## Product
A radio controlled tracked mini loader with a four-in-one bucket: it digs, grades, grabs and tips.

## Who needs it
- Small contractors and hire yards that work behind houses, in sheds and beside edges where nobody should ride.
- The first machines go to hire customers for trial. Their comments will change details, so changes must be cheap and spares quick to get.
- Volume: 60 a year, at a middle price.

## Work
- Lift 600 kg in the bucket over the whole lift. Declare a safe working load to ISO 14397-1.
- Tip over a 1.3 m trailer side, with the bucket floor at least 40° down.
- Drive at 5 km/h on the level; climb and park on a 20° slope.
- Work six hours without a stop for energy.

## Size and mass
- Pass a 1.5 m opening with the bucket on, and 1.25 m without it.
- Length up to 3.2 m with the bucket level on the ground; height up to 1.7 m with the arms low.
- Up to 1,600 kg ready to work, bucket included.
- Mean ground pressure up to 40 kPa at the working load; ground clearance at least 140 mm.

## Control and safety
- Radio control from 50 m, and hand control by a 120 kg operator standing on the machine.
- A stop, or a lost radio link, halts everything, holds the load and parks the machine.
- People must be safe under raised arms during service.
- Daily checks need no tools.

## Must fit
- Common mini loader attachments: a top lip, 582 mm clear between cheeks, two 20 mm lock pins 340 mm apart.
- Half-inch flat-face couplers, ISO 16028.

## Environment
Mud, stones, dust and rain, up to 45 °C.

## Design

Places are given as (forward of the sprocket axis, above the ground), in mm.

## What the brief asks of the machine

My tally of the parts is about 1,480 kg dry with the bucket. With 82 L of oil and 20 L of fuel that makes 1,570 kg, which I use for the checks. Four cases size the structure:

- 600 kg in the bucket, with the arms right down and at full reach.
- The loaded machine rocked onto its front idlers: 2,170 kg × 9.81 / 2 = 10.6 kN each.
- Full pull in reverse, which loads each front idler with two track strands.
- 1,200 N on the operator's platform.

## Design decisions

1. **Diesel and hydraulics.** Six hours at half of 14.9 kW is 45 kWh. At 150 Wh/kg a battery weighs 300 kg and needs a charger on site; the engine weighs 72 kg. Oil also drives the attachments. An 18 cm³ pump limited to 40 N m cannot stall the engine, and gives 56 L/min up to 125 bar or 29 at 240.

2. **A narrow body between the tracks.** The body is 530 wide, and the 230 mm tracks make 1,065. The electrical boxes sit above the tracks, so the width over their stop buttons is 1,112. The track lies on the ground for 1,000 mm: 1,805 kg × 9.81 / (2 × 1.000 × 0.230 m²) = 38 kPa. A 180 mm track would give 49 kPa and fail.

3. **One pivot for each arm.** A four-bar lift would keep the load closer at mid height, but needs several more pivots and links a side. A single plate arm, 1,508 from pivot to tool pin, does the job from a pivot at (180, 1060). Raised 58°, the tool pin stands 2,100 high, and the cutting edge is 1,455 up with the bucket 49° down. The price is reach: a level bucket's load passes 1,900 ahead of the pivot, which costs tipping load. So the two rear posts are solid bars, 100 mm square, and serve as the counterweight.

4. **Lift.** Two 50 mm cylinders at 240 bar and 90% give 84.8 kN. Their shortest lever, with the arms right down, is 178 mm: 15.1 kN m. There 600 kg at 1.62 m asks 9.5 kN m, and the arms and bucket about 4.8 more. The closed spool holds the arms, but spools leak: their sinking is to be measured, and lock valves fitted to the cylinders if it is too fast.

5. **Tilt.** One 70 mm cylinder with a 35 mm rod pulls 62 kN. On its 49 mm lever, rolled back, that is 3.05 kN m against about 2.9. Port reliefs cap its force near 75 kN. It stands 187 mm off the centre of the crossmember, so it twists it with 14 kN m. Half goes to each arm: 7 kN m / (2 × 90² × 10 mm³) = 43 MPa of shear in the 100 × 100 × 10 tube, on top of its bending.

6. **Jaw.** Two 45 mm cylinders push it shut with 14 kN at the cutting edge, and 11 kN when fully open. The bucket is 1,320 wide, so it clears a path for the tracks.

7. **Track drive.** A 315 cm³ hub motor turns each 14-tooth sprocket directly; a chain from one central motor would need guards and could not steer. At 83 rpm the track runs at 5 km/h and both motors take 52 L/min. At 900 N m each they pull 2 × 900 / 0.160 = 11.2 kN. On 20°, 1,925 kg with working load and operator asks 6.5 kN, plus about 1.9 for rolling. Parking there asks 520 N m of each brake, which holds 1,200.

8. **Track tension.** In reverse the idler sees 2 × 5.6 = 11.2 kN. The recoil spring, 18 mm wire and 90 across, is caged at about 11 kN and gives 15 mm, up to about 18 kN. A jack screw sets the tension without changing that preload.

9. **The body is the oil tank.** Belly, sides, top and one cross wall enclose 90 L around the lower shaft. A separate tank would need a second set of walls in the same space.

10. **Stops.** Two relays in series feed the valve coils, each with its own stop channel through both buttons and the receiver. Opening either lets the valves centre, dumps the pressure and stops the fuel. The track brakes are spring applied, and need oil to release.

11. **Attachment plate.** It is 576 wide between 582 mm cheeks. Its top corners are cut back, so it finds them from 25 mm aside. The bucket's slots are 8 mm longer than a pin needs, which covers the side play.

12. **Service.** Two channels stow on the body and drop over the bare lift rods to hold the arms up. Thumb screws hold the hood and rear door.

## Making, at 60 a year

No piece made here needs a mould or die of its own. Even for the 240 idlers a year, a casting pattern would freeze a shape that the first users may change.

- **Frames, arms, bucket:** S355 and S235 plate, laser cut, folded, welded and painted. Pivot bores are finished in line after welding. The arms are 25 thick, which gives the lift pin's bush a full-length seat.
- **Cross tubes, beams:** sawn tube.
- **Posts:** sawn square bar, preheated for welding.
- **Blades, jaw floor, sprockets:** 450 HB wear plate, laser cut.
- **Rollers, axles, pivot bosses:** turned bar.
- **Pivot pins:** 42CrMo4, turned, induction hardened and ground.
- **Bushes:** bronze at the arm and jaw pivots; case-hardened steel where the cylinder and tool pins press harder.
- **Hood, console and boxes:** 2 mm DC01, laser cut, folded and powder coated.
- **Bought:** engine, pump, valve bank, motors, cylinders, tracks, coolers, filters, bearings, seals and radio.

## Hoses and cables

- Two hoses loop from each tower to its arm. By my estimate they bend at 86 mm radius or more; the hose needs 65. Fixed corners elsewhere are drawn tighter, at about three hose diameters, and are made with elbow fittings.
- Each motor has two work hoses, a brake release and a case drain to the tank.
- Looms pass the sides through 50 mm grommets. A 60 A fuse protects the 12 V supply; the starter has its own lead through the isolator.

## Assembly

1. Weld the body and track frames, arms, tool plate, bucket, jaw and fuel tank; bore and paint.
2. Press in the bushes, build the wheels on their axles, and cage the recoil springs under a press.
3. Fit wheels, yokes, motors and sprockets; lever the tracks on with the jacks slack.
4. Slide in engine and pump together from the rear, then fit radiator, fuel tank and valve bank.
5. Fit boxes, lift cylinders, covers and arms.
6. Pin the jaw to the bucket, lock the bucket to the tool plate, and pin that to the arms.
7. With the covers off again, run hoses and looms, fill, bleed, test every stop and both brakes, and close up.

## Check against the brief

- **Lift 600 kg over the whole lift:** not shown yet. On estimated masses the lift cylinders have 5% to spare right down, and the tilt cylinder 5% rolled back; the arms and bucket must be weighed, and larger bores fitted if they ask more. At full reach the machine tips at 677 kg. Tipping and arm strength to be tested.
- **Working load:** I estimate tipping at 677 kg at full reach, so the plate says 235 kg (35%). With tubes for posts, and the front idlers 37 mm further back on tracks one link shorter, the machine would tip at 430 kg, hung 1.09 m ahead of those idlers. The solid posts add 130 kg, 1.43 m behind the same point: (430 × 1.09 + 130 × 1.43 + 1,570 × 0.037) / (1.09 − 0.037) = 677 kg. They use up most of the mass margin; tipping to be tested.
- **Tipping height:** met, 1,455 mm at 49°.
- **Speed:** 5 km/h by calculation, if the motors leak no more than 7% of the pump's 56 L/min, which is to be tested; not together with full pull.
- **Slope:** pull and brakes met by calculation. Riding with the bucket off is missed: nose uphill on 20°, the centre of mass lies 230 mm ahead of the rear idlers where 233 are needed, so it is forbidden. This stays open: the rear idlers must move back, or the buyer agree to the ban. Stability to be tested, uphill also with the operator's weight on and the bucket off.
- **Six hours:** about 8 h at 2.4 L/h; to be tested.
- **Widths:** met, 1,343 over the bucket's pin screws and 1,112 without it.
- **Length and height:** met, about 2.85 m and 1.5 m.
- **Mass:** about 1,570 kg by estimate; to be weighed.
- **Ground pressure and clearance:** 160 mm is met, and so by calculation is 38 kPa under radio control; the pressure is to be confirmed by weighing. With the operator on it is 1,925 kg × 9.81 / 0.46 m² = 41 kPa, a miss: the rear idlers must sit at least 27 mm further back, on tracks one link longer.
- **Platform:** met, 71 MPa at the weakest row of holes, against a yield of 235.
- **Stops, radio range, sealing, cooling at 45 °C:** to be tested.
- **Arms secured:** about 133 MPa in each prop if the loaded arms are powered down onto it, against a yield of 355. A prop of 4 mm S235 would see 190 against 235, which is too little over people. So the props are 6 mm S355, with a section of 958 mm² instead of 672: 190 × 672 / 958 = 133 MPa, or 149 across the pin holes, where 856 mm² are left; to be load tested.
- **Tool-free checks, attachment fit:** met, with thumb screws and an oil sight glass; and with a 576 mm plate for 582 mm cheeks, 20 mm lock pins 340 apart and half-inch ISO 16028 couplers.
- **Price, spares:** not costed; delivery times are still to be asked of the suppliers.

Other weak spots:

- The weld at the mouth of the yoke's tunnel sees an estimated 320 MPa when the machine rocks forward, so the inner cheeks are 12 thick. That is 90% of yield, and repeated rocking would crack the weld: the mouth must be reinforced before release. It then needs a strain test.
- Uphill on 20°, with the operator on and the bucket off, the machine is on the point of tipping back. By my estimate its centre of mass then lies 230 mm ahead of the rear idlers and 640 up, and 640 × tan 20° = 233. It is the same when it backs down or parks with its nose uphill. So, until that is settled, nobody may ride on a slope without an attachment on, and slopes are driven with the arms low; the plate says both.
- With the arms more than about 7° down and the bucket fully dumped, its underside can reach the tracks; the operator must avoid this, as nothing in the model prevents it yet. The dump stop can come up to 9° earlier; whether that clears the tracks must be worked out, and if not, the underside reshaped.

To the buyer: no machine should go out on trial before tipping, stability on slopes, the props, the tunnel's weld and the stops have passed their tests.

design.py (build123d, millimetres) builds the pieces and their assembly, and ends with product, the parts list, where each made piece names the folder of its shop programs. Its other words: bodies: what moves as one, the first standing still; joins: how the copies of a body hold; joints: a tree, each at 0 in the pose drawn; stops: copies that meet at the end of a range; loops: pins that close a linkage; couples: gears, screws, belts and cables; rolls: how it runs on the floor; springs: their two ends; cables: drawn only; order: each copy with the way it comes from, and how far; show: about six seconds of the product at work; along: threaded on before the wire is fixed; digs: goes into the ground; carries: the load of its use; yearly: how many are made in a year; spec: the ratings, loads, sizes and flows of such a product; drives: what moves each axis; tools: tool points with their payload. Part 1 of 5:

FILE: design.py
"""Radio controlled tracked mini loader with a four-in-one bucket.

Pieces are drawn as seen from the machine's right: X forward from the sprocket axis, Y up, Z to the right.
"""

from itertools import product as grid
from math import asin, atan2, cos, degrees, dist, pi, radians, sin, tan

from build123d import *


# ---------------------------------------------------------------- axes
SPROCKET, REAR_IDLER, FRONT_IDLER = (0, 490), (30, 176), (1030, 176)
ROLLERS = [(x, 106) for x in (320, 510, 700)]
PIVOT, TOOL_PIN = (180, 1060), (1640, 682)
LIFT_BASE, LIFT_PIN, TILT_BASE = (1057, 445), (545, 1095), (1085, 1280)
LIFT_RANGE, TILT_RANGE, JAW_RANGE = (-21, 58), (-17, 126), (0, 75)
SIDES = (1, -1)  # right, left
RUN = 0.15  # play in a pivot: it comes off the pins, and onto the bores for bought shafting
PRESS = 0.05  # a bush over its seat
SLIP = 0.4  # play of a tube or spigot in a cut hole
CLEAR = {4: 4.5, 6: 6.6, 8: 9, 10: 11, 12: 13.5, 16: 17.5}  # ISO 273, medium
EDGE_BREAK = 0.3  # on the cut edges that a hand meets: small pieces are tumbled, plates with bores are chamfer milled, and the others are brushed
LARGEST_SCREW_HOLE = 14  # up to this, a hole lies under a head, and its edge stays square
CLINCH = {4: (5.4, 7.9, 2), 6: (8.7, 11, 4)}  # self-clinching nuts: hole, body, height
GASKET_T, GASKET_SQUEEZE = 2, 0.2
SQUEEZED = GASKET_T * (1 - GASKET_SQUEEZE)
BONDED_SEAL = {6: (6.7, 11, 1), 12: (12.7, 18, 1.5)}  # bore, outside, thickness

# ---------------------------------------------------------------- tracks
TRACK_Z, TRACK_WIDTH, PITCH, LINKS, TEETH = 417.5, 230, 72, 46, 14
CORD, CARCASS, TREAD, GUIDE_LUG = 10, 24, 22, 22  # the cords lie CORD under the inner face
SPROCKET_R, SPROCKET_T, TOOTH_HEIGHT = PITCH * TEETH / (2 * pi) - CORD, 20, 19
SPROCKET_BOLTS, SPROCKET_PCD, DRUM_D = 9, 186, 150
MOTOR_BOLTS, MOTOR_PCD, MOTOR_SPIGOT_D = 6, 172, 140
DOUBLER_D, DOUBLER_T = 380, 8
IDLER_D, IDLER_T, HUB_D, ROLLER_D, WHEEL_L = 260, 20, 80, 120, 112
WAIST = (72, 72)  # a roller's, across and long
BEARING_BORE, BEARING_D, BEARING_W, BEARING_SPAN = 25, 62, 17, 60  # 6305-2RS
BEARING_SEAT_D = BEARING_D - 0.015  # M7, as the outer rings turn
SEAL_BORE, SEAL_W, DIRT_GUARD_D, DIRT_GUARD_T = 35, 7, 68, 3  # shaft seal to DIN 3760
CHEEK_GAP, CHEEK_T, INNER_CHEEK_T, CHEEK_TOP, TOP_PLATE_X, TOP_PLATE_T = 120, 8, 12, 265, (170, 832), 10
GUIDE_X, GUIDE_FLOOR, GUIDE_T, GUIDE_SLOT_W, BULKHEAD_T = (602, TOP_PLATE_X[1]), 180, 6, 70, 20
GUIDE_Y, GUIDE_PLAY = 211, 1  # the spring's axis, and the slider's play on each side
RECOIL, SLACKENING, SLIDER_L, YOKE_T, YOKE_BOTTOM = 15, 25, 200, 12, 165
YOKE_X = GUIDE_X[1] + SLACKENING
# 11 kN as fitted, which is what the rated pull in reverse puts on the idler, and 18 kN at the stop
RECOIL_SPRING = dict(wire=18, outer=90, active_coils=6, free_length=215, fitted_length=192)
RECOIL_STOP, TIE_BOLT_L, TIE_THREAD_L = (51, 4), 180, 31
SEAT_T, SEAT_L, SEAT_SPIGOT_D, SEAT_RECESS, SEAT_RECESS_D, JACK_L = 12, 62, 52, 4, 22, 80
SEAT_X = YOKE_X - RECOIL_SPRING["fitted_length"] - SEAT_T
COVER_X, COVER_BOTTOM, COVER_Z, COVER_T = (-7, 1105), 96, 103, 4
COVER_TOP = CHEEK_TOP + TOP_PLATE_T + COVER_T
COVER_FLANGE_Z, COVER_FLANGE_END = 40, 1077  # clear of the guide lugs, and of the track with the idler right back
COVER_SCREWS = [(x, 52) for x in (220, 490, 797)]
JACK_WINDOW, YOKE_WINDOW = (593, 220), (885, 190)

# ---------------------------------------------------------------- body
SIDE_T, BODY_Z, SHELL_T = 6, 265, 6
INNER_Z = BODY_Z - SIDE_T
REAR_X, TOWER_X, CONSOLE_Y, GROUND_CLEARANCE = -400, 705, 1206, 160
TOWER_TOP, TOWER_FRONT, BONNET_TOP, DECK_TOP, NOSE = (115, 1376), (TOWER_X, 1136), (TOWER_X, 812), (925, 664), (1170, 447)
BELLY_Y, TANK_X, TANK_Y, PLATFORM_Y = 168, 680, 655, 330
BELLY = [(1162, 446), (1162, 400), (1122, 249), (1056, BELLY_Y), (-249, BELLY_Y), (REAR_X, 215), (REAR_X, PLATFORM_Y)]
TANK_TOP = [(TANK_X - SHELL_T, TANK_Y), (924, TANK_Y), (BELLY[0][0] - SHELL_T, 444)]
CROSS_TUBES, CROSS_TUBE, CROSS_TUBE_WALL = [(260, 220), (787, 220)], 80, 5
SHAFT_D, BOSS_D, BOSS_SPIGOT_D, BOSS_L, SET_SCREW_Z = 40, 80, 60, 40, 25
SLEEVE = (76, 5)
CAP_D, CAP_T = 58, 6
SHAFT_THREAD_L, AXLE_THREAD_L = 28, 26
POST_X, POST, POST_Y = -440, (100, 100), (380, 1326)
HIP_GUARD_X, HIP_GUARD_Y, HIP_GUARD_T = (-755, -396), (1062, 1330), 5
SHELF_X, SHELF_Y, SHELF_W = (-15, 265), 762, 140
PLATFORM_L, GUARD_Z, GUARD_T = 345, 345, 8
RAIL_L, RAIL_W, RAIL_T, RAIL_PITCH, RAIL_SCREW_Z = 200, 32, 10, 150, 240
LEDGE_W, LEDGE_SCREW_Z, TRAY_Z = 62, 208, 222
PANEL_T, PANEL_Z = 2, INNER_Z - 2
HOOD = [(50, 1204), (50, 1305), (116, 1372), (703, 1133), (703, 1042)]
GRILLE = [(698, 1038), (698, 814)]
BONNET = [(702, 811), (921, 665)]
CONSOLE = [(REAR_X, 1166), (REAR_X, 1202), (48, 1202)]
DOOR = [(REAR_X, 342), (REAR_X, 1162)]
HOOD_RAILS, DOOR_RAILS = (-180, 180), (-300, 300)
AIR_CLEANER, AIR_CLEANER_D, AIR_CLEANER_EARS = (216, 875), 150, 200
EXHAUST, TAIL_PIPE, TAIL_PIPE_Z = (250, 830), (32, 2), (225, 285)
TOWER_ELBOWS, LIFT_ELBOWS = [(130, 1165), (172, 1165)], [(445, 905), (478, 932)]
PROP, PROP_ANGLE, PROP_L, PROP_PITCH = (545, 722), -48, 410, 340
PROP_W, PROP_H, PROP_T, PROP_BEND, SADDLE_T, SADDLE_NOTCH, SADDLE_ROD = 66, 58, 6, 9, 6, 32, 27
PROP_PIN_D, PROP_PIN_L, PROP_PIN_H, PROP_PIN_PITCH, PROP_PIN_BALL = 8, 75, 48, 270, 4
BLANKING_SCREWS = [(229, 335), (472, 326), (-410, 244)]
SIDE_VENTS, SIDE_VENT_W = [(190, 560, 685), (390, 626, 700)], 16  # in the left side: x, bottom, top
SIGHT_GLASS, SIGHT_GLASS_D = (800, 565), 22  # at the oil's level
HATCH, HATCH_PITCH, HATCH_D = (150, 160), (120, 130), 100
DATA_PLATE, BOX_PLATE, PLATE_SIZE, PLATE_PITCH = (352, 758), (-122, 858), (140, 84), (124, 68)

# ---------------------------------------------------------------- side boxes
BOX_X, BOX_Y, BOX_Z, BOX_TRAY_T = (-365, 75), (SHELF_Y + GUARD_T + 6, 1275), 522, 3
BOX_GASKET_W, BOX_GASKET_T, BOX_GASKET_SQUEEZE = 12, 6, 2
BOX_RIM = BODY_Z + BOX_GASKET_T - BOX_GASKET_SQUEEZE
BOX_PLAN = [(BOX_X[0], BOX_RIM), (BOX_X[0], 466), (-245, BOX_Z), (0, BOX_Z), (BOX_X[1], 486), (BOX_X[1], BOX_RIM)]
TRAY_INSET, TRAY_LIP, BOX_DRAIN = 9, 30, (-330, 440)
BOX_VENT, BOX_VENT_Z, BOX_VENTS_Y = (130, 8), 370, (810, 1255)  # slots in the battery box's rear wall
TRAY_Y = (BOX_Y[0] + TRAY_INSET, BOX_Y[1] - TRAY_INSET)
BOX_BOLTS = list(grid((-315, 35), (815, 1165)))
BOX_SCREWS = list(grid((-205, -40), (TRAY_Y[0] + 18, TRAY_Y[1] - 18)))
LOOM_HOLE, LOOM_HOLE_D = (-200, 1060), 50
STOP_BUTTON, KEY_SWITCH, SOCKET = (-170, 1053), (-95, 1218), (-135, 995)
START_BUTTON, *LAMPS = [(-90, y) for y in (1165, 1115, 1065)]
THROTTLE = (-330, 170)  # on the console
DEVICE_D = 22  # IEC 60947-5-1 panel devices
BOARD, BOARD_SIZE, BOARD_T, STANDOFF_L = (-150, 900), (200, 130), 1.6, 15
BOARD_HOLES = [*grid((94, -94), (59, -59)), (-4, -59), (-26, 59), (46, 59)]
PLUGS = {"valves": (10, 54), "supply": (-78, -54), "stops": (-61, -54), "key": (-44, -54), "radio": (-22, -54), "start": (14, -54), "lamp 1": (30, -54), "lamp 2": (44, -54),
         "service": (62, -54), "throttle": (79, -54), "relays": (72, 0)}
RECEIVER, FUSE_BOX, UNIT_PITCH, UNIT_FOOT = (-190, 1190), (-50, 1070), 140, 7.5
MAIN_FUSE, MAIN_FUSE_PITCH, MAIN_FUSE_H = (-190, 1180), 80, 28
ANTENNA = (-320, 330)
BATTERY_X, BATTERY_Z, BATTERY, STRAP_PITCH = -171, 365, (242, 175, 175), 294  # case LB2 of EN 50342
MAT_T, MAT_SQUEEZE = 3, 0.5
BATTERY_FOOT = MAT_T - MAT_SQUEEZE

# ---------------------------------------------------------------- under the covers
CRANK, ADAPTER_T, ADAPTER_D, ADAPTER_PCD, VENT_PCD = (190, 400), 15, 300, 276, 200
PUMP_SPIGOT_D, PUMP_BOLT_PITCH, PUMP_FLANGE_T = 82.55, 106.4, 14  # SAE A, two bolts
PUMP_SEAT_D, PUMP_SHAFT_L = 82.6, 31.8  # SAE J744, shaft 16-4
PUMP_L, PUMP_HALF = 195, 66
PRESSURE_PORT, SENSE_PORT, DRAIN_PORT = (110, 20), (135, -35), (50, 30)  # along the pump, and aside or up
HOUSING_BORE, REGISTER_PLAY, REGISTER_L, ADAPTER_LEAD_IN = 252, 0.1, 5, 1  # the flywheel housing's pilot bore, and the adapter's register in it
REGISTER_D = HOUSING_BORE - REGISTER_PLAY
DOWEL_D, DOWEL_L, DOWEL_PRESS = 8, 24, 0.02
FLYWHEEL_X, COUPLING_PCD, COUPLING_T, COUPLING_L, PILOT_D, PILOT_L = -45, 100, 12, 52, 52, 5
MOUNTS, MOUNT_H, FOOT_T = list(grid((-190, 80), (165, -165))), 50, 10
MOUNT_Y = BELLY_Y + SHELL_T
MUFFLER, MUFFLER_PITCH, MUFFLER_FLANGE_T, LOCK_WASHER = (-50, 700, -110), 70, 6, (13.5, 2.4, 2)
RADIATOR, FLANGE_T = [(-348, 540), (-348, 740)], 3
VALVE_SHELF, VALVE_SHELF_T, VALVE_SLICE, VALVE_FEET = [(-300, 940), (-100, 940)], 8, 48, list(grid((-45, 45), (180, -180)))
FUEL_BASE, FUEL_BASE_T, FUEL_TANK, FUEL_T = [(360, 600), (660, 600)], 5, (280, 200, 380), 2
FUEL_NECK, NECK_D, NECK_TOP, FILLER_HOLE_D, FUEL_OUTLET = (560, -140), 50, 1160, 110, (400, 120)
FILTER, BREATHER, STRAINER_Y, FITTING_D, FITTING_PITCH, FITTING_T = (780, -110), (780, 110), 365, 64, 104, 10
OIL_DRAIN, TANK_BOSS_D, TANK_BOSS_T = (900, 0), 36, 12
LIGHT_PITCH = 200
STUB, STUB_L, CASE_DRAIN, FUEL_RETURN = (12, 1.5), 30, (500, 110), (420, 60)
MOTOR_DRAINS = [(CASE_DRAIN[0], s * 215) for s in SIDES]  # in the tank wall, under the oil's level
STAY_Y, STAY_W, STAY_T, SPILL_CUP, SPILL_DRAIN = 1110, 80, 4, (127, 2), 44
FUEL_FILTER, FUEL_FILTER_PITCH, FUEL_FILTER_T = (372, 1000), 50, 6

# ---------------------------------------------------------------- arms
ARM_Z, ARM_T, ARM_BOSS_D, ARM_BOSS_L, ARM_SPIGOT_L = 322.5, 25, 110, 50, 29
ARM_IN, ARM_OUT = ARM_Z - ARM_T / 2, ARM_Z + ARM_T / 2
ARM_SLOTS, ARM_SLOT_W = [((440, 1264), (646, 1328)), ((785, 1315), (1005, 1241)), ((1125, 1200), (1378, 1119))], 20
BEAM, BEAM_ANGLE, BEAM_SIZE, BEAM_WALL = (940, 1160), -19, 100, 10
BAR, BAR_ANGLE, BAR_SIZE, BAR_WALL = (1495, 768), -20, 40, 4
BROW, BROW_T = [(1422, 1089), (1482, 1068), (1508, 1026)], 8
TILT_LUG_Z, TILT_LUG_T = 26, 16
EAR_Z, TIP_LUG_Z, TIP_BOSS_D, BRIDGE, BRIDGE_ANGLE, BRIDGE_W, BRIDGE_T = 268.5, 242.5, 86, (1583, 754), -52, 35, 40
TOP_CLAMP, LOW_CLAMP, QUICK_COUPLERS = ((720, 1320), -14), ((1260, 1085), -38), ((1460, 900), -52)
PIN_D, JAW_PIN_D, BUSH_L, PIVOT_BUSH_L = 30, 25, 25, 30
NIPPLE_THREAD_L, GREASE_PORT_D, GREASE_GROOVE = 9, 3, (4, 0.8)
ARM_BOSS_MIDDLE = (ARM_BOSS_L - ARM_SPIGOT_L) / 2
SEAT_D = {SHAFT_D: 48, PIN_D: 36, JAW_PIN_D: 31}
CLEVIS_W, TOOL_PIN_L = 68, 105
CLEVIS_PORT, TOOL_PORT = CLEVIS_W / 2, TOOL_PIN_L - (ARM_OUT - EAR_Z)  # from the nipple to the bush's groove
FLAG_L, FLAG_T, FLAG_ANGLE, FLAG_SPIGOT = 40, 6, 125, (20, 10)
HOSE_D, CLAMP_H, CLAMP_PITCH, CLAMP_THREAD_L = 16, 26, 38, 16
LOOP_SHOULDERS, LOOP_ANGLE = [(200, 1445), (232, 1410)], 55  # the hoses from the towers arch through here, with slack for the arms right down
ROD_END_L, ROD_THREAD_L, ROD_EYE_W, JAW_EAR_T = 60, 24, 78, 12
JAW_FORK_W = ROD_EYE_W + 2 + 2 * JAW_EAR_T
# start, end: of the barrel, from its pin; reach: from the rod's pin to the piston's back; ways: how the two elbows point
# nipple: how far round the eye its grease nipple stands; the tilt's eye is greased through its pin
LIFT_RAM = dict(bore=50, outside=60, rod=30, pin=SHAFT_D + RUN, eye=64, eye_w=34, start=45, end=648, reach=600, thread=24, neck=ROD_END_L + ROD_THREAD_L, ways=(1, -1), nipple=180)
TILT_RAM = dict(bore=70, outside=80, rod=35, pin=PIN_D, eye=56, eye_w=34, start=60, end=530, reach=490, thread=24, neck=ROD_END_L + ROD_THREAD_L, ways=(1, -1))
JAW_RAM = dict(bore=45, outside=55, rod=25, pin=JAW_PIN_D, eye=44, eye_w=130, start=30, end=300, reach=298, thread=16, neck=50, ways=(1, 1), nipple=-90)

# ---------------------------------------------------------------- tool plate: X up its face, Y away from the bucket
BACK_LEAN, HITCH_PIN, TILT_PIN = 24, (45, 86), (182, 120)
HITCH_X, HITCH_Z, HITCH_T = (10, 250), 288, 12
HITCH_LEAD_IN = (45, 22)  # the top corners find the bucket's cheeks from 25 aside
HITCH_WINDOW, HITCH_WINDOW_SIZE = (72, 86), (70, 100)
HITCH_TUBE_X, HITCH_TUBE, HITCH_TUBE_WALL, HITCH_CLAMP_Z = 145, 50, 8, 95
HITCH_TUBE_DEPTH, TOOL_LUG_TOE = 70, 30
HITCH_TUBE_TOP = HITCH_T + HITCH_TUBE_DEPTH
LOCK_Z, LOCK_Y, LOCK_D, LOCK_X, LOCK_TRAVEL, LOCK_TURN, LOCK_SLOT = 170, 48, 20, (-10, 94), 26, 38, 8
HANDLE_X, HANDLE_D, HANDLE_L, HANDLE_PRESS, LOCK_REST_Z, LOCK_REST_T = 32, 8, 100, 0.04, 20, 8
LOCK_GUIDES_X, LOCK_GUIDE_W, LOCK_GUIDE_T = (23, 87), 40, 10
LOCK_SPRING = dict(wire=1.6, outer=26, active_coils=5, free_length=60, fitted_length=46)  # 11 N as fitted and 32 N pulled

# ---------------------------------------------------------------- bucket: X along its floor, Y up from it
BUCKET_PIN, DUMP, BUCKET_T, END_T, JAW_SIDE_T = (-62, 195), 90, 5, 8, 10
BACK_Z, GUARD_PLATE_Z, JAW_SIDE_Z, FLOOR_Z = 512, 656, 643, 655
JAW_RAM_Z = (BACK_Z + END_T / 2 + GUARD_PLATE_Z) / 2
JAW_PIVOT, JAW_PIN, JAW_BASE, JAW_BOSS_D, JAW_BOSS_L = (358, 435), (292, 535), (55, 60), 56, 130
BUCKET_TOP = 398
CHEVRONS_Z, CHEVRON = [s * z for s in SIDES for z in range(180, 450, 33)], (72, 22, 15)
FLOOR_X, FLOOR_T, EDGE_X, EDGE_T, EDGE_LAND, BEVEL = (250, 515), 8, 620, 16, 2, 30
HEEL_BLADE_X, HEEL_BLADE_T = (165, FLOOR_X[0]), 12
EDGE_HOLES, EDGE_HOLE_PITCH, EDGE_HOLE_X = 9, 140, 30  # for bolt-on teeth
LOAD = (330, 150)  # the middle of a full bucket
SPILL_X, SPILL_TOP = 258, 517
MOULDBOARD = [(222, HEEL_BLADE_T), (135, 100), (155, 235), (SPILL_X, 385), (SPILL_X, SPILL_TOP), (326, SPILL_TOP)]
CHEEK_Z, LIP_T, LIP_ANGLE, LEDGE_X, LEDGE_H = 295, 8, 39, (-2, 8), LOCK_Y + 24
RINGS_X, RINGS_Z, RING_T = 292, 460, 12
BUCKET_HOSE_X, BUCKET_CLAMPS_Z, MANIFOLD_Z, MANIFOLD_PITCH = 190, (443, 75, -443), -90, 100

SIDE = Plane((0, 0, 0), x_dir=(0, -1, 0), z_dir=(-1, 0, 0)).location
HITCH = Pos(*TOOL_PIN) * Rot(Z=-BACK_LEAN) * Pos(-HITCH_PIN[0], -HITCH_PIN[1])
BUCKET = Pos(*TOOL_PIN) * Rot(Z=-DUMP) * Pos(-BUCKET_PIN[0], -BUCKET_PIN[1])
HITCH_IN_BUCKET = BUCKET.inverse() * HITCH


# ================================================================ sketching aids
def heading(a, b):
    return degrees(atan2(b[1] - a[1], b[0] - a[0]))


def step(point, length, angle):
    return point[0] + length * cos(radians(angle)), point[1] + length * sin(radians(angle))


def carried(frame, point):
    """Where a point of that frame lies."""
    return tuple((frame * Pos(*point)).position)[: len(point)]


def lowered(point):
    """The point of the arm that lies there when the arm is right down."""
    return step(PIVOT, dist(PIVOT, point), heading(PIVOT, point) - LIFT_RANGE[0])


def circle_of(count, diameter, centre=(0, 0), start=0):
    return [step(centre, diameter / 2, start + 360 * k / count) for k in range(count)]


def corners_of(size, centre=(0, 0)):
    return [(centre[0] + i * size[0] / 2, centre[1] + k * size[1] / 2) for i, k in grid(SIDES, SIDES)]


def swing(a, b, c):
    """How far the way a, b, c turns left at b."""
    return (heading(b, c) - heading(a, b) + 180) % 360 - 180


def outline(*corners):
    """A face through corners (x, y) or (x, y, radius)."""
    runs = []
    for a, b, c in zip(corners[-1:] + corners, corners, corners[1:] + corners[:1]):
        radius, turn = b[2] if len(b) > 2 else 0, swing(a, b, c)
        back = radius * tan(radians(abs(turn)) / 2)
        middle = step(b, radius / cos(radians(turn) / 2) - radius, heading(a, b) + turn / 2 + (90 if turn > 0 else -90))
        runs.append((step(b, -back, heading(a, b)), middle, step(b, back, heading(b, c))))
    edges = []
    for (start, middle, end), after in zip(runs, runs[1:] + runs[:1]):
        edges += [Edge.make_three_point_arc(start, middle, end)] if dist(start, end) > 1e-6 else []
        edges += [Edge.make_line(end, after[0])] if dist(end, after[0]) > 1e-6 else []
    face = Face(Wire(edges))
    return face if face.normal_at().Z > 0 else -face


def eye(before, centre, radius, after):
    """The corner of an anticlockwise outline that wraps a pin at that radius."""
    way_in = heading(before, centre) - degrees(asin(radius / dist(before[:2], centre)))
    way_out = heading(centre, after) + degrees(asin(radius / dist(centre, after[:2])))
    turn = (way_out - way_in) % 360
    return *step(centre, radius / cos(radians(turn / 2)), way_in + turn / 2 - 90), radius


def tangents(wheels):
    """For each wheel (centre, radius), anticlockwise: the headings at which a band meets and leaves it."""
    leaves = [heading(a, b) + degrees(asin((r - s) / dist(a, b))) for (a, r), (b, s) in zip(wheels, wheels[1:] + wheels[:1])]
    return [(meet, meet + (leave - meet) % 360) for meet, leave in zip(leaves[-1:] + leaves, leaves)]


def band(*wheels):
    """The face inside a band round those wheels."""
    arcs = [[step(c, r, a - 90) for a in (meet, (meet + leave) / 2, leave)] for (c, r), (meet, leave) in zip(wheels, tangents(wheels))]
    return Face(Wire([e for a, b in zip(arcs, arcs[1:] + arcs[:1]) for e in (Edge.make_three_point_arc(*a), Edge.make_line(a[2], b[0]))]))


def fold(path, t, radius):
    """The section of a folded sheet: path is its outer face, and the metal lies to the right of it."""
    outer, inner = [path[0]], [step(path[0], t, heading(*path[:2]) - 90)]
    for a, b, c in zip(path, path[1:], path[2:]):
        turn = swing(a, b, c)
        outer.append((*b, radius + t * (turn < 0)))
        inner.append((*step(b, t / cos(radians(turn / 2)), heading(a, b) + turn / 2 - 90), radius + t * (turn > 0)))
    return outline(*outer, path[-1], step(path[-1], t, heading(*path[-2:]) - 90), *inner[::-1])


def facet(path, k=0):
    """The outer face of leg k of a folded sheet: x along it, y to the machine's left."""
    a, b = path[k], path[k + 1]
    return Plane(((a[0] + b[0]) / 2, (a[1] + b[1]) / 2), x_dir=step((0, 0), 1, heading(a, b)), z_dir=step((0, 0), 1, heading(a, b) + 90))


def on_facet(plane, x, y, z):
    return tuple(plane.to_local_coords(Vector(x, y, z)))[:2]


def holes(points, d):
    with Locations(*points):
        Circle(d / 2, mode=Mode.SUBTRACT)


def window(centre, width, height, radius, angle=0):
    with Locations(centre):
        RectangleRounded(width, height, radius, rotation=angle, mode=Mode.SUBTRACT)


def pierce(plane, points, d, depth):
    """Holes into the part from that plane."""
    with BuildSketch(plane) as sketch:
        with Locations(*points):
            Circle(d / 2)
    extrude([plane * f for f in sketch.sketch_local.faces()], amount=depth, dir=-plane.z_dir, mode=Mode.SUBTRACT)


def cut_out(plane, faces, depth):
    extrude([plane * f for f in faces], amount=depth, dir=-plane.z_dir, mode=Mode.SUBTRACT)


def slot(x, y, width, height, radius):
    return outline(*[(x + i * width / 2, y + k * height / 2, radius) for i, k in ((-1, -1), (1, -1), (1, 1), (-1, 1))])


def turned(*profile):
    """Revolves (radius, z) about Z."""
    revolve(Plane.XZ * outline(*profile), Axis.Z)


def block(x, y, z, radius=0, mode=Mode.ADD):
    """A block between those limits, its edges along Z rounded."""
    face = slot(sum(x) / 2, sum(y) / 2, abs(x[1] - x[0]), abs(y[1] - y[0]), radius)
    extrude(Pos(Z=min(z)) * face, amount=abs(z[1] - z[0]), dir=(0, 0, 1), mode=mode)


def barrel(a, b, d, mode=Mode.ADD):
    way = Vector(b) - Vector(a)
    add(Solid.make_cylinder(d / 2, way.length, Plane(a, z_dir=way)), mode=mode)


def prism(sides, flats, z0, z1, mode=Mode.ADD):
    extrude(Pos(Z=z0) * outline(*circle_of(sides, flats / cos(pi / sides))), amount=z1 - z0, dir=(0, 0, 1), mode=mode)


def brush(sheet, t, size):
    """Breaks the cut edges of a sheet or tube with a wall t thick, but for its screw holes, as a brush does before it is painted. With size 0 it stays as cut."""
    normals = {}
    for face in sheet.faces() if size else ():
        for edge in face.edges():
            normals.setdefault(edge, []).append(face.normal_at(edge @ 0.5))
    square = [edge for edge, (first, *others) in normals.items() if others and abs(first.dot(others[0])) < 0.01]
    rims = [edge for edge in square if abs(edge.length - t) > 1e-4 and not (edge.is_closed and edge.length < pi * LARGEST_SCREW_HOLE)]
    if rims:
        chamfer(rims, size)


def box_tube(width, height, wall, length):
    """A cold-formed hollow section along Z."""
    with BuildPart() as tube:
        with BuildSketch():
            RectangleRounded(width, height, 2 * wall)
            RectangleRounded(width - 2 * wall, height - 2 * wall, wall, mode=Mode.SUBTRACT)
        extrude(amount=length / 2, both=True)
    return tube.part


def round_tube(d, wall, length):
    with BuildPart() as tube:
        with BuildSketch():
            Circle(d / 2)
            Circle(d / 2 - wall, mode=Mode.SUBTRACT)
        extrude(amount=length)
    return tube.part


def rail_holes(along=0, across=RAIL_SCREW_Z):
    return corners_of((RAIL_PITCH, 2 * across), (along, 0))


def from_above(y):
    """A level plane, seen from above: x forward, y to the left."""
    return Plane((0, y, 0), x_dir=(1, 0, 0), z_dir=(0, 1, 0))


# ================================================================ body
PROP_SCREWS = [step(PROP, s * PROP_PITCH / 2, PROP_ANGLE) for s in SIDES]
AIR_CLEANER_SCREWS = circle_of(2, AIR_CLEANER_EARS, AIR_CLEANER)
NOSE_GUARD = [(NOSE[0], 382), NOSE, step(NOSE, 140, heading(NOSE, DECK_TOP))]
RECEIVER_SCREWS, FUSE_BOX_SCREWS = circle_of(2, UNIT_PITCH, RECEIVER), circle_of(2, UNIT_PITCH, FUSE_BOX, 90)
MAIN_FUSE_SCREWS = circle_of(2, MAIN_FUSE_PITCH, MAIN_FUSE)
STAY_SCREWS, FUEL_FILTER_SCREWS = circle_of(2, STAY_W / 2, (FUEL_NECK[0], STAY_Y - 32)), circle_of(2, FUEL_FILTER_PITCH, (FUEL_FILTER[0], FUEL_FILTER[1] + 30))
POST_REAR = POST_X - POST[0] / 2


def motor_holes(centre):
    holes([centre], MOTOR_SPIGOT_D + SLIP)
    holes(circle_of(MOTOR_BOLTS, MOTOR_PCD, centre), CLEAR[12])


def body_side(right):
    box_rear, box_top = BOX_X[0] - TRAY_INSET, BOX_Y[1] + TRAY_INSET
    with BuildPart() as side:
        with BuildSketch():
            add(outline((-250, GROUND_CLEARANCE, 40), (1060, GROUND_CLEARANCE, 40), (1129, 245, 40), (NOSE[0], 400), (*NOSE, 20), (*DECK_TOP, 60),
                        (*BONNET_TOP, 10), (*TOWER_FRONT, 20), (*TOWER_TOP, 25), (45, 1308, 20), (45, box_top, 10), (box_rear, box_top, 8),
                        (box_rear, CONSOLE_Y, 10), (POST_REAR, CONSOLE_Y, 10), (POST_REAR, PLATFORM_Y - 10, 20), (-462, 225, 30)))
            holes([PIVOT, LIFT_BASE], BOSS_SPIGOT_D + SLIP)
            motor_holes(SPROCKET)
            holes(TOWER_ELBOWS + LIFT_ELBOWS, 18.5)
            holes([LOOM_HOLE], LOOM_HOLE_D)
            holes(BOX_BOLTS, 6)
            holes(PROP_SCREWS + BLANKING_SCREWS + (FUEL_FILTER_SCREWS if right else STAY_SCREWS), 8)
            for centre in CROSS_TUBES:
                window(centre, CROSS_TUBE + SLIP, CROSS_TUBE + SLIP, 2 * CROSS_TUBE_WALL)
            if right:
                holes([AIR_CLEANER], AIR_CLEANER_D + 2)
                holes(AIR_CLEANER_SCREWS, 6)
                holes(corners_of(PLATE_PITCH, DATA_PLATE) + RECEIVER_SCREWS + FUSE_BOX_SCREWS, 4)
            else:
                holes([EXHAUST], TAIL_PIPE[0] + SLIP)
                holes(MAIN_FUSE_SCREWS, 4)
                holes([SIGHT_GLASS], SIGHT_GLASS_D)
                for x, low, high in SIDE_VENTS:
                    window((x, (low + high) / 2), SIDE_VENT_W, high - low, SIDE_VENT_W / 2 - 2)
        extrude(amount=SIDE_T / 2, both=True)
    return side.part


def make_right_side():
    return body_side(True)


def make_left_side():
    return body_side(False)


def make_motor_doubler():
    """It spreads the track's pull from a motor's flange into the side."""
    with BuildPart() as doubler:
        with BuildSketch():
            Circle(DOUBLER_D / 2)
            motor_holes((0, 0))
        extrude(amount=DOUBLER_T)
    return doubler.part


def make_tail_pipe():
    return round_tube(*TAIL_PIPE, TAIL_PIPE_Z[1] - TAIL_PIPE_Z[0])


def make_belly(edge=EDGE_BREAK):
    with BuildPart() as belly:
        extrude(fold(BELLY, SHELL_T, 8), amount=INNER_Z, both=True)
        pierce(from_above(MOUNT_Y), MOUNTS, CLEAR[10], SHELL_T)
        pierce(from_above(MOUNT_Y), [(-60, 0), (480, 0)], 30, SHELL_T)  # drains
        pierce(from_above(MOUNT_Y), [OIL_DRAIN], TANK_BOSS_D + SLIP, SHELL_T)
        brush(belly, SHELL_T, edge)
    return belly.part


def make_tank_boss():
    with BuildPart() as boss:
        with BuildSketch():
            Circle(TANK_BOSS_D / 2)
            holes([(0, 0)], 12)
        extrude(amount=TANK_BOSS_T)
    return boss.part


DECK = facet(TANK_TOP, 1).shift_origin(step(TANK_TOP[1], 105, heading(*TANK_TOP[1:])))


def fitting_holes(x, y):
    return [(x, y + s * FITTING_PITCH / 2) for s in SIDES]


def fitting_flange():
    low, high = fitting_holes(0, 0)[::-1]
    return band((low, 12), ((4, 0), 38), (high, 12), ((-4, 0), 38))


def make_fitting_gasket():
    with BuildPart() as gasket:
        with BuildSketch():
            add(fitting_flange())
            holes([(0, 0)], FITTING_D + 1)
            holes(fitting_holes(0, 0), CLEAR[6])
        extrude(amount=GASKET_T)
    return gasket.part


def make_tank_top():
    """With the belly, the sides and the tank wall it shuts in the 90 litre oil tank, which is filled to 82."""
    with BuildPart() as top:
        extrude(fold(TANK_TOP, SHELL_T, 8), amount=INNER_Z, both=True)
        for x, z in (FILTER, BREATHER):
            pierce(from_above(TANK_Y), [(x, -z)], FITTING_D + 1, SHELL_T)
            pierce(from_above(TANK_Y), fitting_holes(x, -z), 6, SHELL_T)
        pierce(DECK, [(0, 0)], HATCH_D, SHELL_T)
        pierce(DECK, corners_of(HATCH_PITCH), 6, SHELL_T)
    return top.part


def hatch(t, opening):
    with BuildPart() as plate:
        with BuildSketch():
            RectangleRounded(*HATCH, 8)
            holes(corners_of(HATCH_PITCH), CLEAR[6])
            if opening:
                holes([(0, 0)], opening)
        extrude(amount=t)
    return plate.part


def make_tank_hatch():
    return hatch(SHELL_T, 0)


def make_hatch_gasket():
    return hatch(GASKET_T, HATCH_D)


TANK_WALL = [(TANK_X - SHELL_T, MOUNT_Y), (TANK_X - SHELL_T, TANK_Y - SHELL_T)]
STUB_BORE = STUB[0] - 2 * STUB[1]


def make_hose_stub():
    return round_tube(*STUB, STUB_L)


def make_tank_wall():
    strainer = on_facet(facet(TANK_WALL), TANK_X, STRAINER_Y, 0)
    with BuildPart() as wall:
        with BuildSketch():
            Rectangle(dist(*TANK_WALL), 2 * INNER_Z)
            holes([strainer], FITTING_D + 1)
            holes(fitting_holes(*strainer), 6)
            holes([on_facet(facet(TANK_WALL), TANK_X, *drain) for drain in (CASE_DRAIN, *MOTOR_DRAINS)], STUB_BORE)
        extrude(amount=-SHELL_T)
    return wall.part


def make_nose_guard(edge=EDGE_BREAK):
    """It shields the lift cylinders' eyes, and the arms come down on it."""
    with BuildPart() as guard:
        extrude(fold(NOSE_GUARD, GUARD_T, 18), amount=GUARD_Z, both=True)
        brush(guard, GUARD_T, edge)
    return guard.part


def make_cross_tube():
    return box_tube(CROSS_TUBE, CROSS_TUBE, CROSS_TUBE_WALL, 2 * (TRACK_Z - CHEEK_GAP / 2 - INNER_CHEEK_T))


def make_shaft_sleeve():
    """It ties a shaft's two bosses together; the lower one also keeps the tank shut, and is welded to both sides before the tank is closed."""
    return round_tube(*SLEEVE, 2 * INNER_Z)


def make_shaft_boss():
    bore = (SHAFT_D + RUN) / 2
    with BuildPart() as boss:
        turned((bore + 1, -SIDE_T), (BOSS_SPIGOT_D / 2 - 1, -SIDE_T), (BOSS_SPIGOT_D / 2, 1 - SIDE_T), (BOSS_SPIGOT_D / 2, 0), (BOSS_D / 2, 0),
               (BOSS_D / 2, BOSS_L - 1), (BOSS_D / 2 - 1, BOSS_L), (bore + 1, BOSS_L), (bore, BOSS_L - 1), (bore, 1 - SIDE_T))
        barrel((0, 0, SET_SCREW_Z), (BOSS_D, 0, SET_SCREW_Z), 10, Mode.SUBTRACT)
    return boss.part


def shaft(half):
    with BuildPart() as bar:
        turned((0, -half), (SHAFT_D / 2 - 1, -half), (SHAFT_D / 2, 1 - half), (SHAFT_D / 2, half - 1), (SHAFT_D / 2 - 1, half), (0, half))
        for s in SIDES:
            tapped_end(s * half, -s, 12, SHAFT_THREAD_L)
    return bar.part


def tapped_end(z, way, d, depth, drilled=None):
    """A blind tapped hole on the Z axis; the drill goes three pitches further, or as deep as drilled."""
    core, further = {6: (5, 3), 12: (10.2, 5.5), 16: (14, 6)}[d]
    drilled = drilled or depth + further
    profile = [(0, 0), (d / 2, 0), (d / 2, depth), (core / 2, depth), (core / 2, drilled), (0, drilled + core / 2 / tan(radians(59)))]
    revolve(Plane.XZ * outline(*[(r, z + way * h) for r, h in profile]), Axis.Z, mode=Mode.SUBTRACT)


PIVOT_END, BASE_END = ARM_OUT + ARM_BOSS_L + 1, ARM_Z + LIFT_RAM["eye_w"] / 2 + 1


def make_pivot_shaft():
    return shaft(PIVOT_END)


def make_cylinder_shaft():
    return shaft(BASE_END)


def make_shaft_cap():
    with BuildPart() as cap:
        with BuildSketch():
            Circle(CAP_D / 2)
            holes([(0, 0)], CLEAR[12])
        extrude(amount=CAP_T)
    return cap.part


def make_post():
    """A solid bar, as the two posts are also the counterweight."""
    across, aside, half = POST[0] / 2, POST[1] / 2, (POST_Y[1] - POST_Y[0]) / 2
    with BuildPart() as post:
        block((-across, across), (-aside, aside), (-half, half), 3)
        brush(post, 0, EDGE_BREAK)
    return post.part


def make_hip_guard(edge=EDGE_BREAK):
    with BuildPart() as guard:
        with BuildSketch():
            RectangleRounded(HIP_GUARD_X[1] - HIP_GUARD_X[0], HIP_GUARD_Y[1] - HIP_GUARD_Y[0], 20)
        extrude(amount=HIP_GUARD_T / 2, both=True)
        brush(guard, HIP_GUARD_T, edge)
    return guard.part


def make_shelf():
    half = (SHELF_X[1] - SHELF_X[0]) / 2
    with BuildPart() as shelf:
        extrude(outline((-half, 0), (half, 0), (half, SHELF_W, 25), (-half, SHELF_W, 25)), amount=GUARD_T / 2, both=True)
    return shelf.part


def make_platform(edge=EDGE_BREAK):
    with BuildPart() as platform:
        with BuildSketch():
            add(outline((SHELL_T, -INNER_Z), (SHELL_T, INNER_Z), (-PLATFORM_L, INNER_Z, 200), (-PLATFORM_L, -INNER_Z, 200)))
            holes([(-65 - 55 * i, 70 * k) for i, k in grid(range(5), range(-2, 3)) if i < 4 or abs(k) < 2], 32)
        extrude(amount=GUARD_T)
        brush(platform, GUARD_T, edge)
    return platform.part


def rail(width, screw_z):
    with BuildPart() as bar:
        with BuildSketch():
            add(slot(0, width / 2, RAIL_L, width, 0))
            holes([(s * RAIL_PITCH / 2, INNER_Z - screw_z) for s in SIDES], 8)
        extrude(amount=-RAIL_T)
    return bar.part


def make_cover_rail():
    return rail(RAIL_W, RAIL_SCREW_Z)


def make_ledge():
    return rail(LEDGE_W, LEDGE_SCREW_Z)


def make_service_prop(edge=EDGE_BREAK):
    """A channel that is laid over a lift rod to hold the arms up, and pinned under the rod."""
    half = PROP_W / 2
    with BuildPart() as prop:
        extrude(Plane.YZ * fold([(half, PROP_H), (half, 0), (-half, 0), (-half, PROP_H)], PROP_T, PROP_BEND), amount=PROP_L / 2, both=True)
        pierce(Plane.XY.offset(PROP_T), circle_of(2, PROP_PITCH), CLEAR[8], PROP_T)
        pierce(Plane.XZ.offset(half), circle_of(2, PROP_PIN_PITCH, (0, PROP_PIN_H)), PROP_PIN_D + 0.5, PROP_W)
        brush(prop, PROP_T, edge)
    return prop.part


def make_prop_saddle():
    """It centres the prop on the rod, and bears on the gland or the clevis on three sides of it."""
    half, notch, bed = PROP_W / 2 - PROP_T, SADDLE_NOTCH / 2, SADDLE_ROD - SADDLE_NOTCH / 2
    with BuildPart() as saddle:
        extrude(outline((-half, PROP_T, PROP_BEND + 1), (half, PROP_T, PROP_BEND + 1), (half, PROP_H), (notch, PROP_H, 4), (notch, bed, notch), (-notch, bed, notch), (-notch, PROP_H, 4), (-half, PROP_H)),
                amount=SADDLE_T / 2, both=True)
    return saddle.part


def make_data_plate():
    with BuildPart() as plate:
        with BuildSketch():
            RectangleRounded(*PLATE_SIZE, 4)
            holes(corners_of(PLATE_PITCH), CLEAR[4])
        extrude(amount=PANEL_T)
    return plate.part


# ================================================================ covers
def vents(columns, rows, pitch, size):
    return [slot(pitch[0] * (i - (columns - 1) / 2), pitch[1] * (k - (rows - 1) / 2), *size, min(size) / 2) for i, k in grid(range(columns), range(rows))]


def thumb_holes(alongs, across):
    """A cover that comes off for the daily checks has a thumb screw at each corner."""
    return corners_of((alongs[1] - alongs[0] + RAIL_PITCH, 2 * across))


HOOD_HOLES, DOOR_HOLES = thumb_holes(HOOD_RAILS, RAIL_SCREW_Z), thumb_holes(DOOR_RAILS, LEDGE_SCREW_Z)
HOOD_SLOPE = heading(*HOOD[2:4])
FILLER_Y = HOOD[2][1] + (FUEL_NECK[0] - HOOD[2][0]) * tan(radians(HOOD_SLOPE))


def make_hood(edge=EDGE_BREAK):
    slope, front = facet(HOOD, 2), facet(HOOD, 3)
    neck = on_facet(slope, FUEL_NECK[0], FILLER_Y, FUEL_NECK[1])
    with BuildPart() as hood:
        extrude(fold(HOOD, PANEL_T, 3), amount=PANEL_Z, both=True)
        pierce(slope, HOOD_HOLES, CLEAR[8], PANEL_T)
        pierce(slope, [neck], FILLER_HOLE_D, PANEL_T)
        cut_out(slope, [Pos(-105, 0) * f for f in vents(10, 2, (30, 200), (10, 170))], PANEL_T)
        pierce(front, [(0, s * LIGHT_PITCH / 2) for s in SIDES], CLEAR[6], PANEL_T)
        pierce(front, [(0, 0)], 12, PANEL_T)
        brush(hood, PANEL_T, edge)
    return hood.part


def flat_panel(path, screws, openings):
    with BuildPart() as panel:
        with BuildSketch():
            RectangleRounded(dist(*path), 2 * PANEL_Z, 4)
            holes(screws, CLEAR[8])
            if openings:
                add(openings, mode=Mode.SUBTRACT)
        extrude(amount=-PANEL_T)
    return panel.part


def make_grille():
    return flat_panel(GRILLE, rail_holes(), [Face(Wire.make_circle(11, Plane((30 * i, 34 * k + 17 * (i % 2))))) for i in range(-3, 4) for k in range(-5 - i % 2, 6)])


def make_bonnet():
    return flat_panel(BONNET, rail_holes(), [])


def make_rear_door():
    return flat_panel(DOOR, DOOR_HOLES, [Pos(-120, 0) * f for f in vents(14, 2, (28, 200), (16, 180))])


VALVE = tuple(facet(VALVE_SHELF).origin)[:2]
SECTIONS = {name: VALVE_SLICE * (k - 2) for k, name in enumerate(("left track", "tilt", "lift", "jaw", "right track"))}
LEVER_X = -85


def make_console(edge=EDGE_BREAK):
    top = facet(CONSOLE, 1)
    with BuildPart() as console:
        extrude(fold(CONSOLE, PANEL_T, 3), amount=PANEL_Z, both=True)
        pierce(top, rail_holes(), CLEAR[8], PANEL_T)
        pierce(top, [on_facet(top, THROTTLE[0], 0, THROTTLE[1])], DEVICE_D + 0.5, PANEL_T)
        cut_out(top, [slot(*on_facet(top, VALVE[0] + LEVER_X, 0, z), 80, 30, 15) for z in SECTIONS.values()], PANEL_T)
        brush(console, PANEL_T, edge)
    return console.part


# ================================================================ side boxes
BOX_FLOOR, BOX_BACK = TRAY_Y[0] + BOX_TRAY_T, BODY_Z + BOX_TRAY_T
STRAP_SCREWS = [(BATTERY_X + s * STRAP_PITCH / 2, BATTERY_Z) for s in SIDES]
BOARD_SCREWS = [(BOARD[0] + x, BOARD[1] + y) for x, y in BOARD_HOLES]


def box_tray(right):
    lip, (low, high) = BOX_Z - PANEL_T, TRAY_Y
    rear, front = BOX_X[0] + TRAY_INSET, BOX_X[1] - TRAY_INSET
    plan = [(rear, BODY_Z), (rear, 463), (-235, lip - 7), (-235, lip), (-10, lip), (-10, lip - 7), (front, 483), (front, BODY_Z)]
    back = Plane.XY.offset(BOX_BACK)
    with BuildPart() as tray:
        extrude(Plane.YZ * fold([(low + TRAY_LIP, lip), (low, lip), (low, BODY_Z), (high, BODY_Z), (high, lip), (high - TRAY_LIP, lip)][::-1], BOX_TRAY_T, 3), amount=400, both=True)
        extrude(Plane.XZ * outline(*plan), amount=high, dir=(0, 1, 0), mode=Mode.INTERSECT)
        pierce(Plane.XY.offset(lip), BOX_SCREWS, CLINCH[6][0], BOX_TRAY_T)
        pierce(back, BOX_BOLTS, CLEAR[6], BOX_TRAY_T)
        pierce(back, [LOOM_HOLE], LOOM_HOLE_D, BOX_TRAY_T)
        if right:
            pierce(back, BOARD_SCREWS, 7.1, BOX_TRAY_T)
            pierce(back, RECEIVER_SCREWS + FUSE_BOX_SCREWS, CLEAR[4], BOX_TRAY_T)
            block((rear, ANTENNA[0] + 30), (high - 12, high), (BODY_Z, lip), mode=Mode.SUBTRACT)  # the antenna passes here
        else:
            pierce(from_above(BOX_FLOOR), [(x, -z) for x, z in STRAP_SCREWS], CLINCH[6][0], BOX_TRAY_T)
            pierce(back, MAIN_FUSE_SCREWS, CLEAR[4], BOX_TRAY_T)
            mirror(about=Plane.XY, mode=Mode.REPLACE)
    return tray.part

def box_shell(right, edge=0):
    face = Plane.XY.offset(BOX_Z)
    with BuildPart() as shell:
        extrude(Plane.XZ.offset(-BOX_Y[0] - PANEL_T) * fold(BOX_PLAN, PANEL_T, 3), amount=BOX_Y[1] - BOX_Y[0] - 2 * PANEL_T, dir=(0, 1, 0))
        pierce(face, BOX_SCREWS, CLEAR[6], PANEL_T)
        pierce(face, [STOP_BUTTON, KEY_SWITCH] + [START_BUTTON, *LAMPS, SOCKET] * right, DEVICE_D + 0.5, PANEL_T)
        if right:
            pierce(face, corners_of(PLATE_PITCH, BOX_PLATE), CLINCH[4][0], PANEL_T)
        else:  # its stop button and isolator, and the vents for the battery's gas
            cut_out(Plane.ZY.offset(-BOX_X[0]), [slot(BOX_VENT_Z, y, *BOX_VENT, 3) for y in BOX_VENTS_Y], PANEL_T)
            brush(shell, PANEL_T, edge)
            mirror(about=Plane.XY, mode=Mode.REPLACE)
    return shell.part


def box_cap(edge, hole=None, d=0):
    """Floor and roof are welded to a box's wall all round, so that it is open only toward its gasket."""
    with BuildPart() as cap:
        with BuildSketch():
            add(outline(*[(x, -z, (PANEL_T + 3) * (z > BOX_RIM)) for x, z in BOX_PLAN]))
            if hole:
                holes([(hole[0], -hole[1])], d)
        extrude(amount=PANEL_T / 2, both=True)
        brush(cap, PANEL_T, edge)
    return cap.part


def make_box_floor(edge=EDGE_BREAK):
    return box_cap(edge, BOX_DRAIN, 8.5)


def make_control_box_roof(edge=EDGE_BREAK):
    return box_cap(edge, ANTENNA, DEVICE_D + 0.5)


def make_battery_box_roof(edge=EDGE_BREAK):
    return box_cap(edge)


def make_box_gasket():
    wall = [high - low - PANEL_T for low, high in (BOX_X, BOX_Y)]
    with BuildPart() as gasket:
        with BuildSketch():
            Rectangle(wall[0] + BOX_GASKET_W, wall[1] + BOX_GASKET_W)
            Rectangle(wall[0] - BOX_GASKET_W, wall[1] - BOX_GASKET_W, mode=Mode.SUBTRACT)
        extrude(amount=BOX_GASKET_T)
    return gasket.part


def make_control_tray():
    return box_tray(True)


def make_battery_tray():
    return box_tray(False)


def make_control_box():
    return box_shell(True)


def make_battery_box(edge=EDGE_BREAK):
    return box_shell(False, edge)


def make_battery_strap():
    half, across = [(BATTERY[k] + SLIP) / 2 + PANEL_T for k in (0, 2)]
    foot, top = STRAP_PITCH / 2 + 14, BATTERY_FOOT + BATTERY[1] + PANEL_T
    with BuildPart() as strap:
        extrude(fold([(-foot, PANEL_T), (-half, PANEL_T), (-half, top), (half, top), (half, PANEL_T), (foot, PANEL_T)], PANEL_T, 3), amount=15, both=True)
        extrude(Plane.ZY * fold([(-across, top - 24), (-across, top), (across, top), (across, top - 24)], PANEL_T, 3), amount=15, both=True)
        pierce(from_above(PANEL_T), circle_of(2, STRAP_PITCH), CLEAR[6], PANEL_T)
    return strap.part


def make_battery_mat():
    with BuildPart() as mat:
        with BuildSketch():
            RectangleRounded(BATTERY[0] - 12, BATTERY[2] - 12, 8)
        extrude(amount=MAT_T)
    return mat.part


def make_driver_board():
    with BuildPart() as board:
        with BuildSketch():
            Rectangle(*BOARD_SIZE)
            holes(BOARD_HOLES, 4.3)
        extrude(amount=BOARD_T)
    return board.part


# ================================================================ undercarriage
TRACK_WHEELS = ((SPROCKET, SPROCKET_R), (REAR_IDLER, IDLER_D / 2), (FRONT_IDLER, IDLER_D / 2))


def track_stations(start):
    """A place on the cords for each link, x along them and y inward; the first is start links on from where they meet the sprocket."""
    wheels = [(c, r + CORD) for c, r in TRACK_WHEELS]
    legs = []
    for (centre, radius), (meet, leave), (after, size) in zip(wheels, tangents(wheels), wheels[1:] + wheels[:1]):
        begin = step(centre, radius, leave - 90)
        legs.append((radius * radians(leave - meet), lambda s, c=centre, r=radius, a=meet: (step(c, r, a + degrees(s / r) - 90), a + degrees(s / r))))
        legs.append((dist(begin, step(after, size, leave - 90)), lambda s, b=begin, a=leave: (step(b, s, a), a)))
    places = []
    for link in range(LINKS):
        s, k = (link + start) * sum(length for length, _ in legs) / LINKS, 0
        while s > legs[k][0]:
            s, k = s - legs[k][0], k + 1
        point, angle = legs[k][1](s)
        places.append(Pos(*point) * Rot(Z=angle))
    return places


def make_track():
    half, skin = TRACK_WIDTH / 2, CORD - CARCASS
    tread = outline((-24, skin + 4), (-13, skin - TREAD), (13, skin - TREAD), (24, skin + 4))
    lug = outline((-15, CORD - 2), (15, CORD - 2), (8, CORD + GUIDE_LUG), (-8, CORD + GUIDE_LUG))
    with BuildPart() as link:
        extrude(Pos(Z=13) * lug, amount=20, dir=(0, 0, 1))
        mirror(about=Plane.XY)
    with BuildPart() as pad:
        extrude(tread, amount=half - 14, dir=(0, 0, 1))
    with BuildPart() as track:
        with BuildSketch():
            add(band(*[(c, r + CARCASS) for c, r in TRACK_WHEELS]))
            add(band(*TRACK_WHEELS), mode=Mode.SUBTRACT)
        extrude(amount=half, both=True)
        add([(place * Pos(0, -2)) * Solid.make_box(42, 36, 24, Plane((-21, -18, -12))) for place in track_stations(0)], mode=Mode.SUBTRACT)
        add([place * lugs for place in track_stations(0.5) for lugs in link.solids()]
            + [place * Pos(Z=z) * pad.solid() for start, z in ((0.25, 14), (0.75, -half)) for place in track_stations(start)])
        block((-IDLER_D, FRONT_IDLER[0] + IDLER_D), (-TREAD, 0), (-TRACK_WIDTH, TRACK_WIDTH), mode=Mode.SUBTRACT)  # the ground flattens the tread
    return track.part


def make_sprocket():
    root, tip = SPROCKET_R, SPROCKET_R + TOOTH_HEIGHT
    with BuildPart() as sprocket:
        with BuildSketch():
            Circle(root)
            with PolarLocations(0, TEETH):
                add(outline((root - 6, -18), (tip, -8, 5), (tip, 8, 5), (root - 6, 18)))
            holes([(0, 0)], DRUM_D + SLIP)
            holes(circle_of(SPROCKET_BOLTS, SPROCKET_PCD), CLEAR[12])
        extrude(amount=SPROCKET_T / 2, both=True)
    return sprocket.part


def wheel_bore():
    """Half the inside of a wheel: two bearing seats and the shoulder between them."""
    seat, end, shoulder = BEARING_SEAT_D / 2, WHEEL_L / 2, BEARING_SPAN / 2
    return [(seat + 1, end), (seat, end - 1), (seat, shoulder), (seat - 3, shoulder)]


def both_ends(half):
    return [*half, *[(r, -z) for r, z in half[::-1]]]


def make_idler_hub():
    with BuildPart() as hub:
        turned(*both_ends([(HUB_D / 2, WHEEL_L / 2 - 1), (HUB_D / 2 - 1, WHEEL_L / 2), *wheel_bore()]))
    return hub.part


def make_idler_disc():
    with BuildPart() as disc:
        with BuildSketch():
            Circle(IDLER_D / 2)
            holes([(0, 0)], HUB_D + SLIP)
            holes(circle_of(6, 166), 44)
        extrude(amount=IDLER_T / 2, both=True)
    return disc.part


def make_roller():
    """Two treads, with a waist between them for the track's guide lugs."""
    tread, end = ROLLER_D / 2, WHEEL_L / 2
    with BuildPart() as roller:
        turned(*both_ends([(WAIST[0] / 2, WAIST[1] / 2), (tread, WAIST[1] / 2), (tread, end - 2), (tread - 2, end), *wheel_bore()]))
    return roller.part


def make_axle():
    journal, end = BEARING_BORE / 2, CHEEK_GAP / 2
    with BuildPart() as axle:
        turned(*both_ends([(16, BEARING_SPAN / 2), (journal, BEARING_SPAN / 2), (journal, end - 1), (journal - 1, end), (0, end)]))
        for s in SIDES:
            tapped_end(s * end, -s, 12, AXLE_THREAD_L)
    return axle.part


def make_dirt_guard():
    """A sleeve that clamps the inner ring and that the seal runs on; its flange keeps stones off the seal."""
    bore, sleeve_r, length = BEARING_BORE / 2 + 0.1, SEAL_BORE / 2, (CHEEK_GAP - BEARING_SPAN) / 2 - BEARING_W
    with BuildPart() as guard:
        turned((bore, 0), (sleeve_r - 1, 0), (sleeve_r, 1), (sleeve_r, length - DIRT_GUARD_T), (DIRT_GUARD_D / 2, length - DIRT_GUARD_T), (DIRT_GUARD_D / 2, length), (bore, length))
    return guard.part


def frame_cheek(t):
    with BuildPart() as cheek:
        with BuildSketch():
            add(outline((-15, 120, 20), (25, 80, 20), (807, 80, 20), (GUIDE_X[1], 150, 20), (GUIDE_X[1], CHEEK_TOP), (TOP_PLATE_X[0] - 10, CHEEK_TOP, 20), (-15, 225, 20)))
            holes([REAR_IDLER, *ROLLERS], CLEAR[12])
            window((GUIDE_X[0] - 38, GUIDE_Y - 2), 74, 76, 12)  # room for a spanner
        extrude(amount=t / 2, both=True)
    return cheek.part


def make_frame_cheek():
    return frame_cheek(CHEEK_T)


def make_inner_cheek():
    """It hangs on the cross tubes, and holds the frame's top down against the yoke's slider."""
    return frame_cheek(INNER_CHEEK_T)


def make_frame_top():
    middle = sum(TOP_PLATE_X) / 2
    with BuildPart() as top:
        with BuildSketch():
            add(slot(middle, 0, TOP_PLATE_X[1] - TOP_PLATE_X[0], CHEEK_GAP + CHEEK_T, 4))
            holes(COVER_SCREWS, 8)
        extrude(amount=TOP_PLATE_T / 2, both=True)
    return top.part


def make_yoke_guide():
    """With the cheeks and the frame's top it makes the tunnel that the slider runs in; the spring lies in its slot, and mud falls through."""
    length = GUIDE_X[1] - GUIDE_X[0]
    with BuildPart() as guide:
        with BuildSketch():
            Rectangle(length, CHEEK_GAP)
            window((length / 2, 0), 2 * (length - BULKHEAD_T), GUIDE_SLOT_W, 6)
        extrude(amount=-GUIDE_T)
    return guide.part


def tunnel_plate(low, high, hole, t):
    """A plate across the tunnel, with a hole on the spring's axis."""
    with BuildPart() as plate:
        with BuildSketch():
            with Locations((0, (low + high) / 2 - GUIDE_Y)):
                Rectangle(CHEEK_GAP, high - low)
            holes([(0, 0)], hole)
        extrude(amount=t)
    return plate.part


def make_jack_plate():
    return tunnel_plate(GUIDE_FLOOR, CHEEK_TOP, 20, BULKHEAD_T)


def make_yoke_slider():
    half, low, high = CHEEK_GAP / 2 - GUIDE_PLAY, GUIDE_FLOOR + GUIDE_PLAY - GUIDE_Y, CHEEK_TOP - GUIDE_PLAY - GUIDE_Y
    with BuildPart() as slider:
        extrude(fold([(-half, low), (-half, high), (half, high), (half, low)], GUIDE_T, 9), amount=SLIDER_L / 2, both=True)
    return slider.part


def make_yoke_plate():
    return tunnel_plate(YOKE_BOTTOM, CHEEK_TOP - GUIDE_PLAY, CLEAR[16], YOKE_T)


def make_yoke_arm():
    low, high = (YOKE_X + 4, YOKE_BOTTOM), (YOKE_X + 4, CHEEK_TOP - 1)
    with BuildPart() as arm:
        with BuildSketch():
            add(outline((*low, 6), eye(low, FRONT_IDLER, 32, (YOKE_X + 50, high[1])), (YOKE_X + 50, high[1], 20), (*high, 6)))
            holes([FRONT_IDLER], CLEAR[12])
        extrude(amount=CHEEK_T / 2, both=True)
    return arm.part
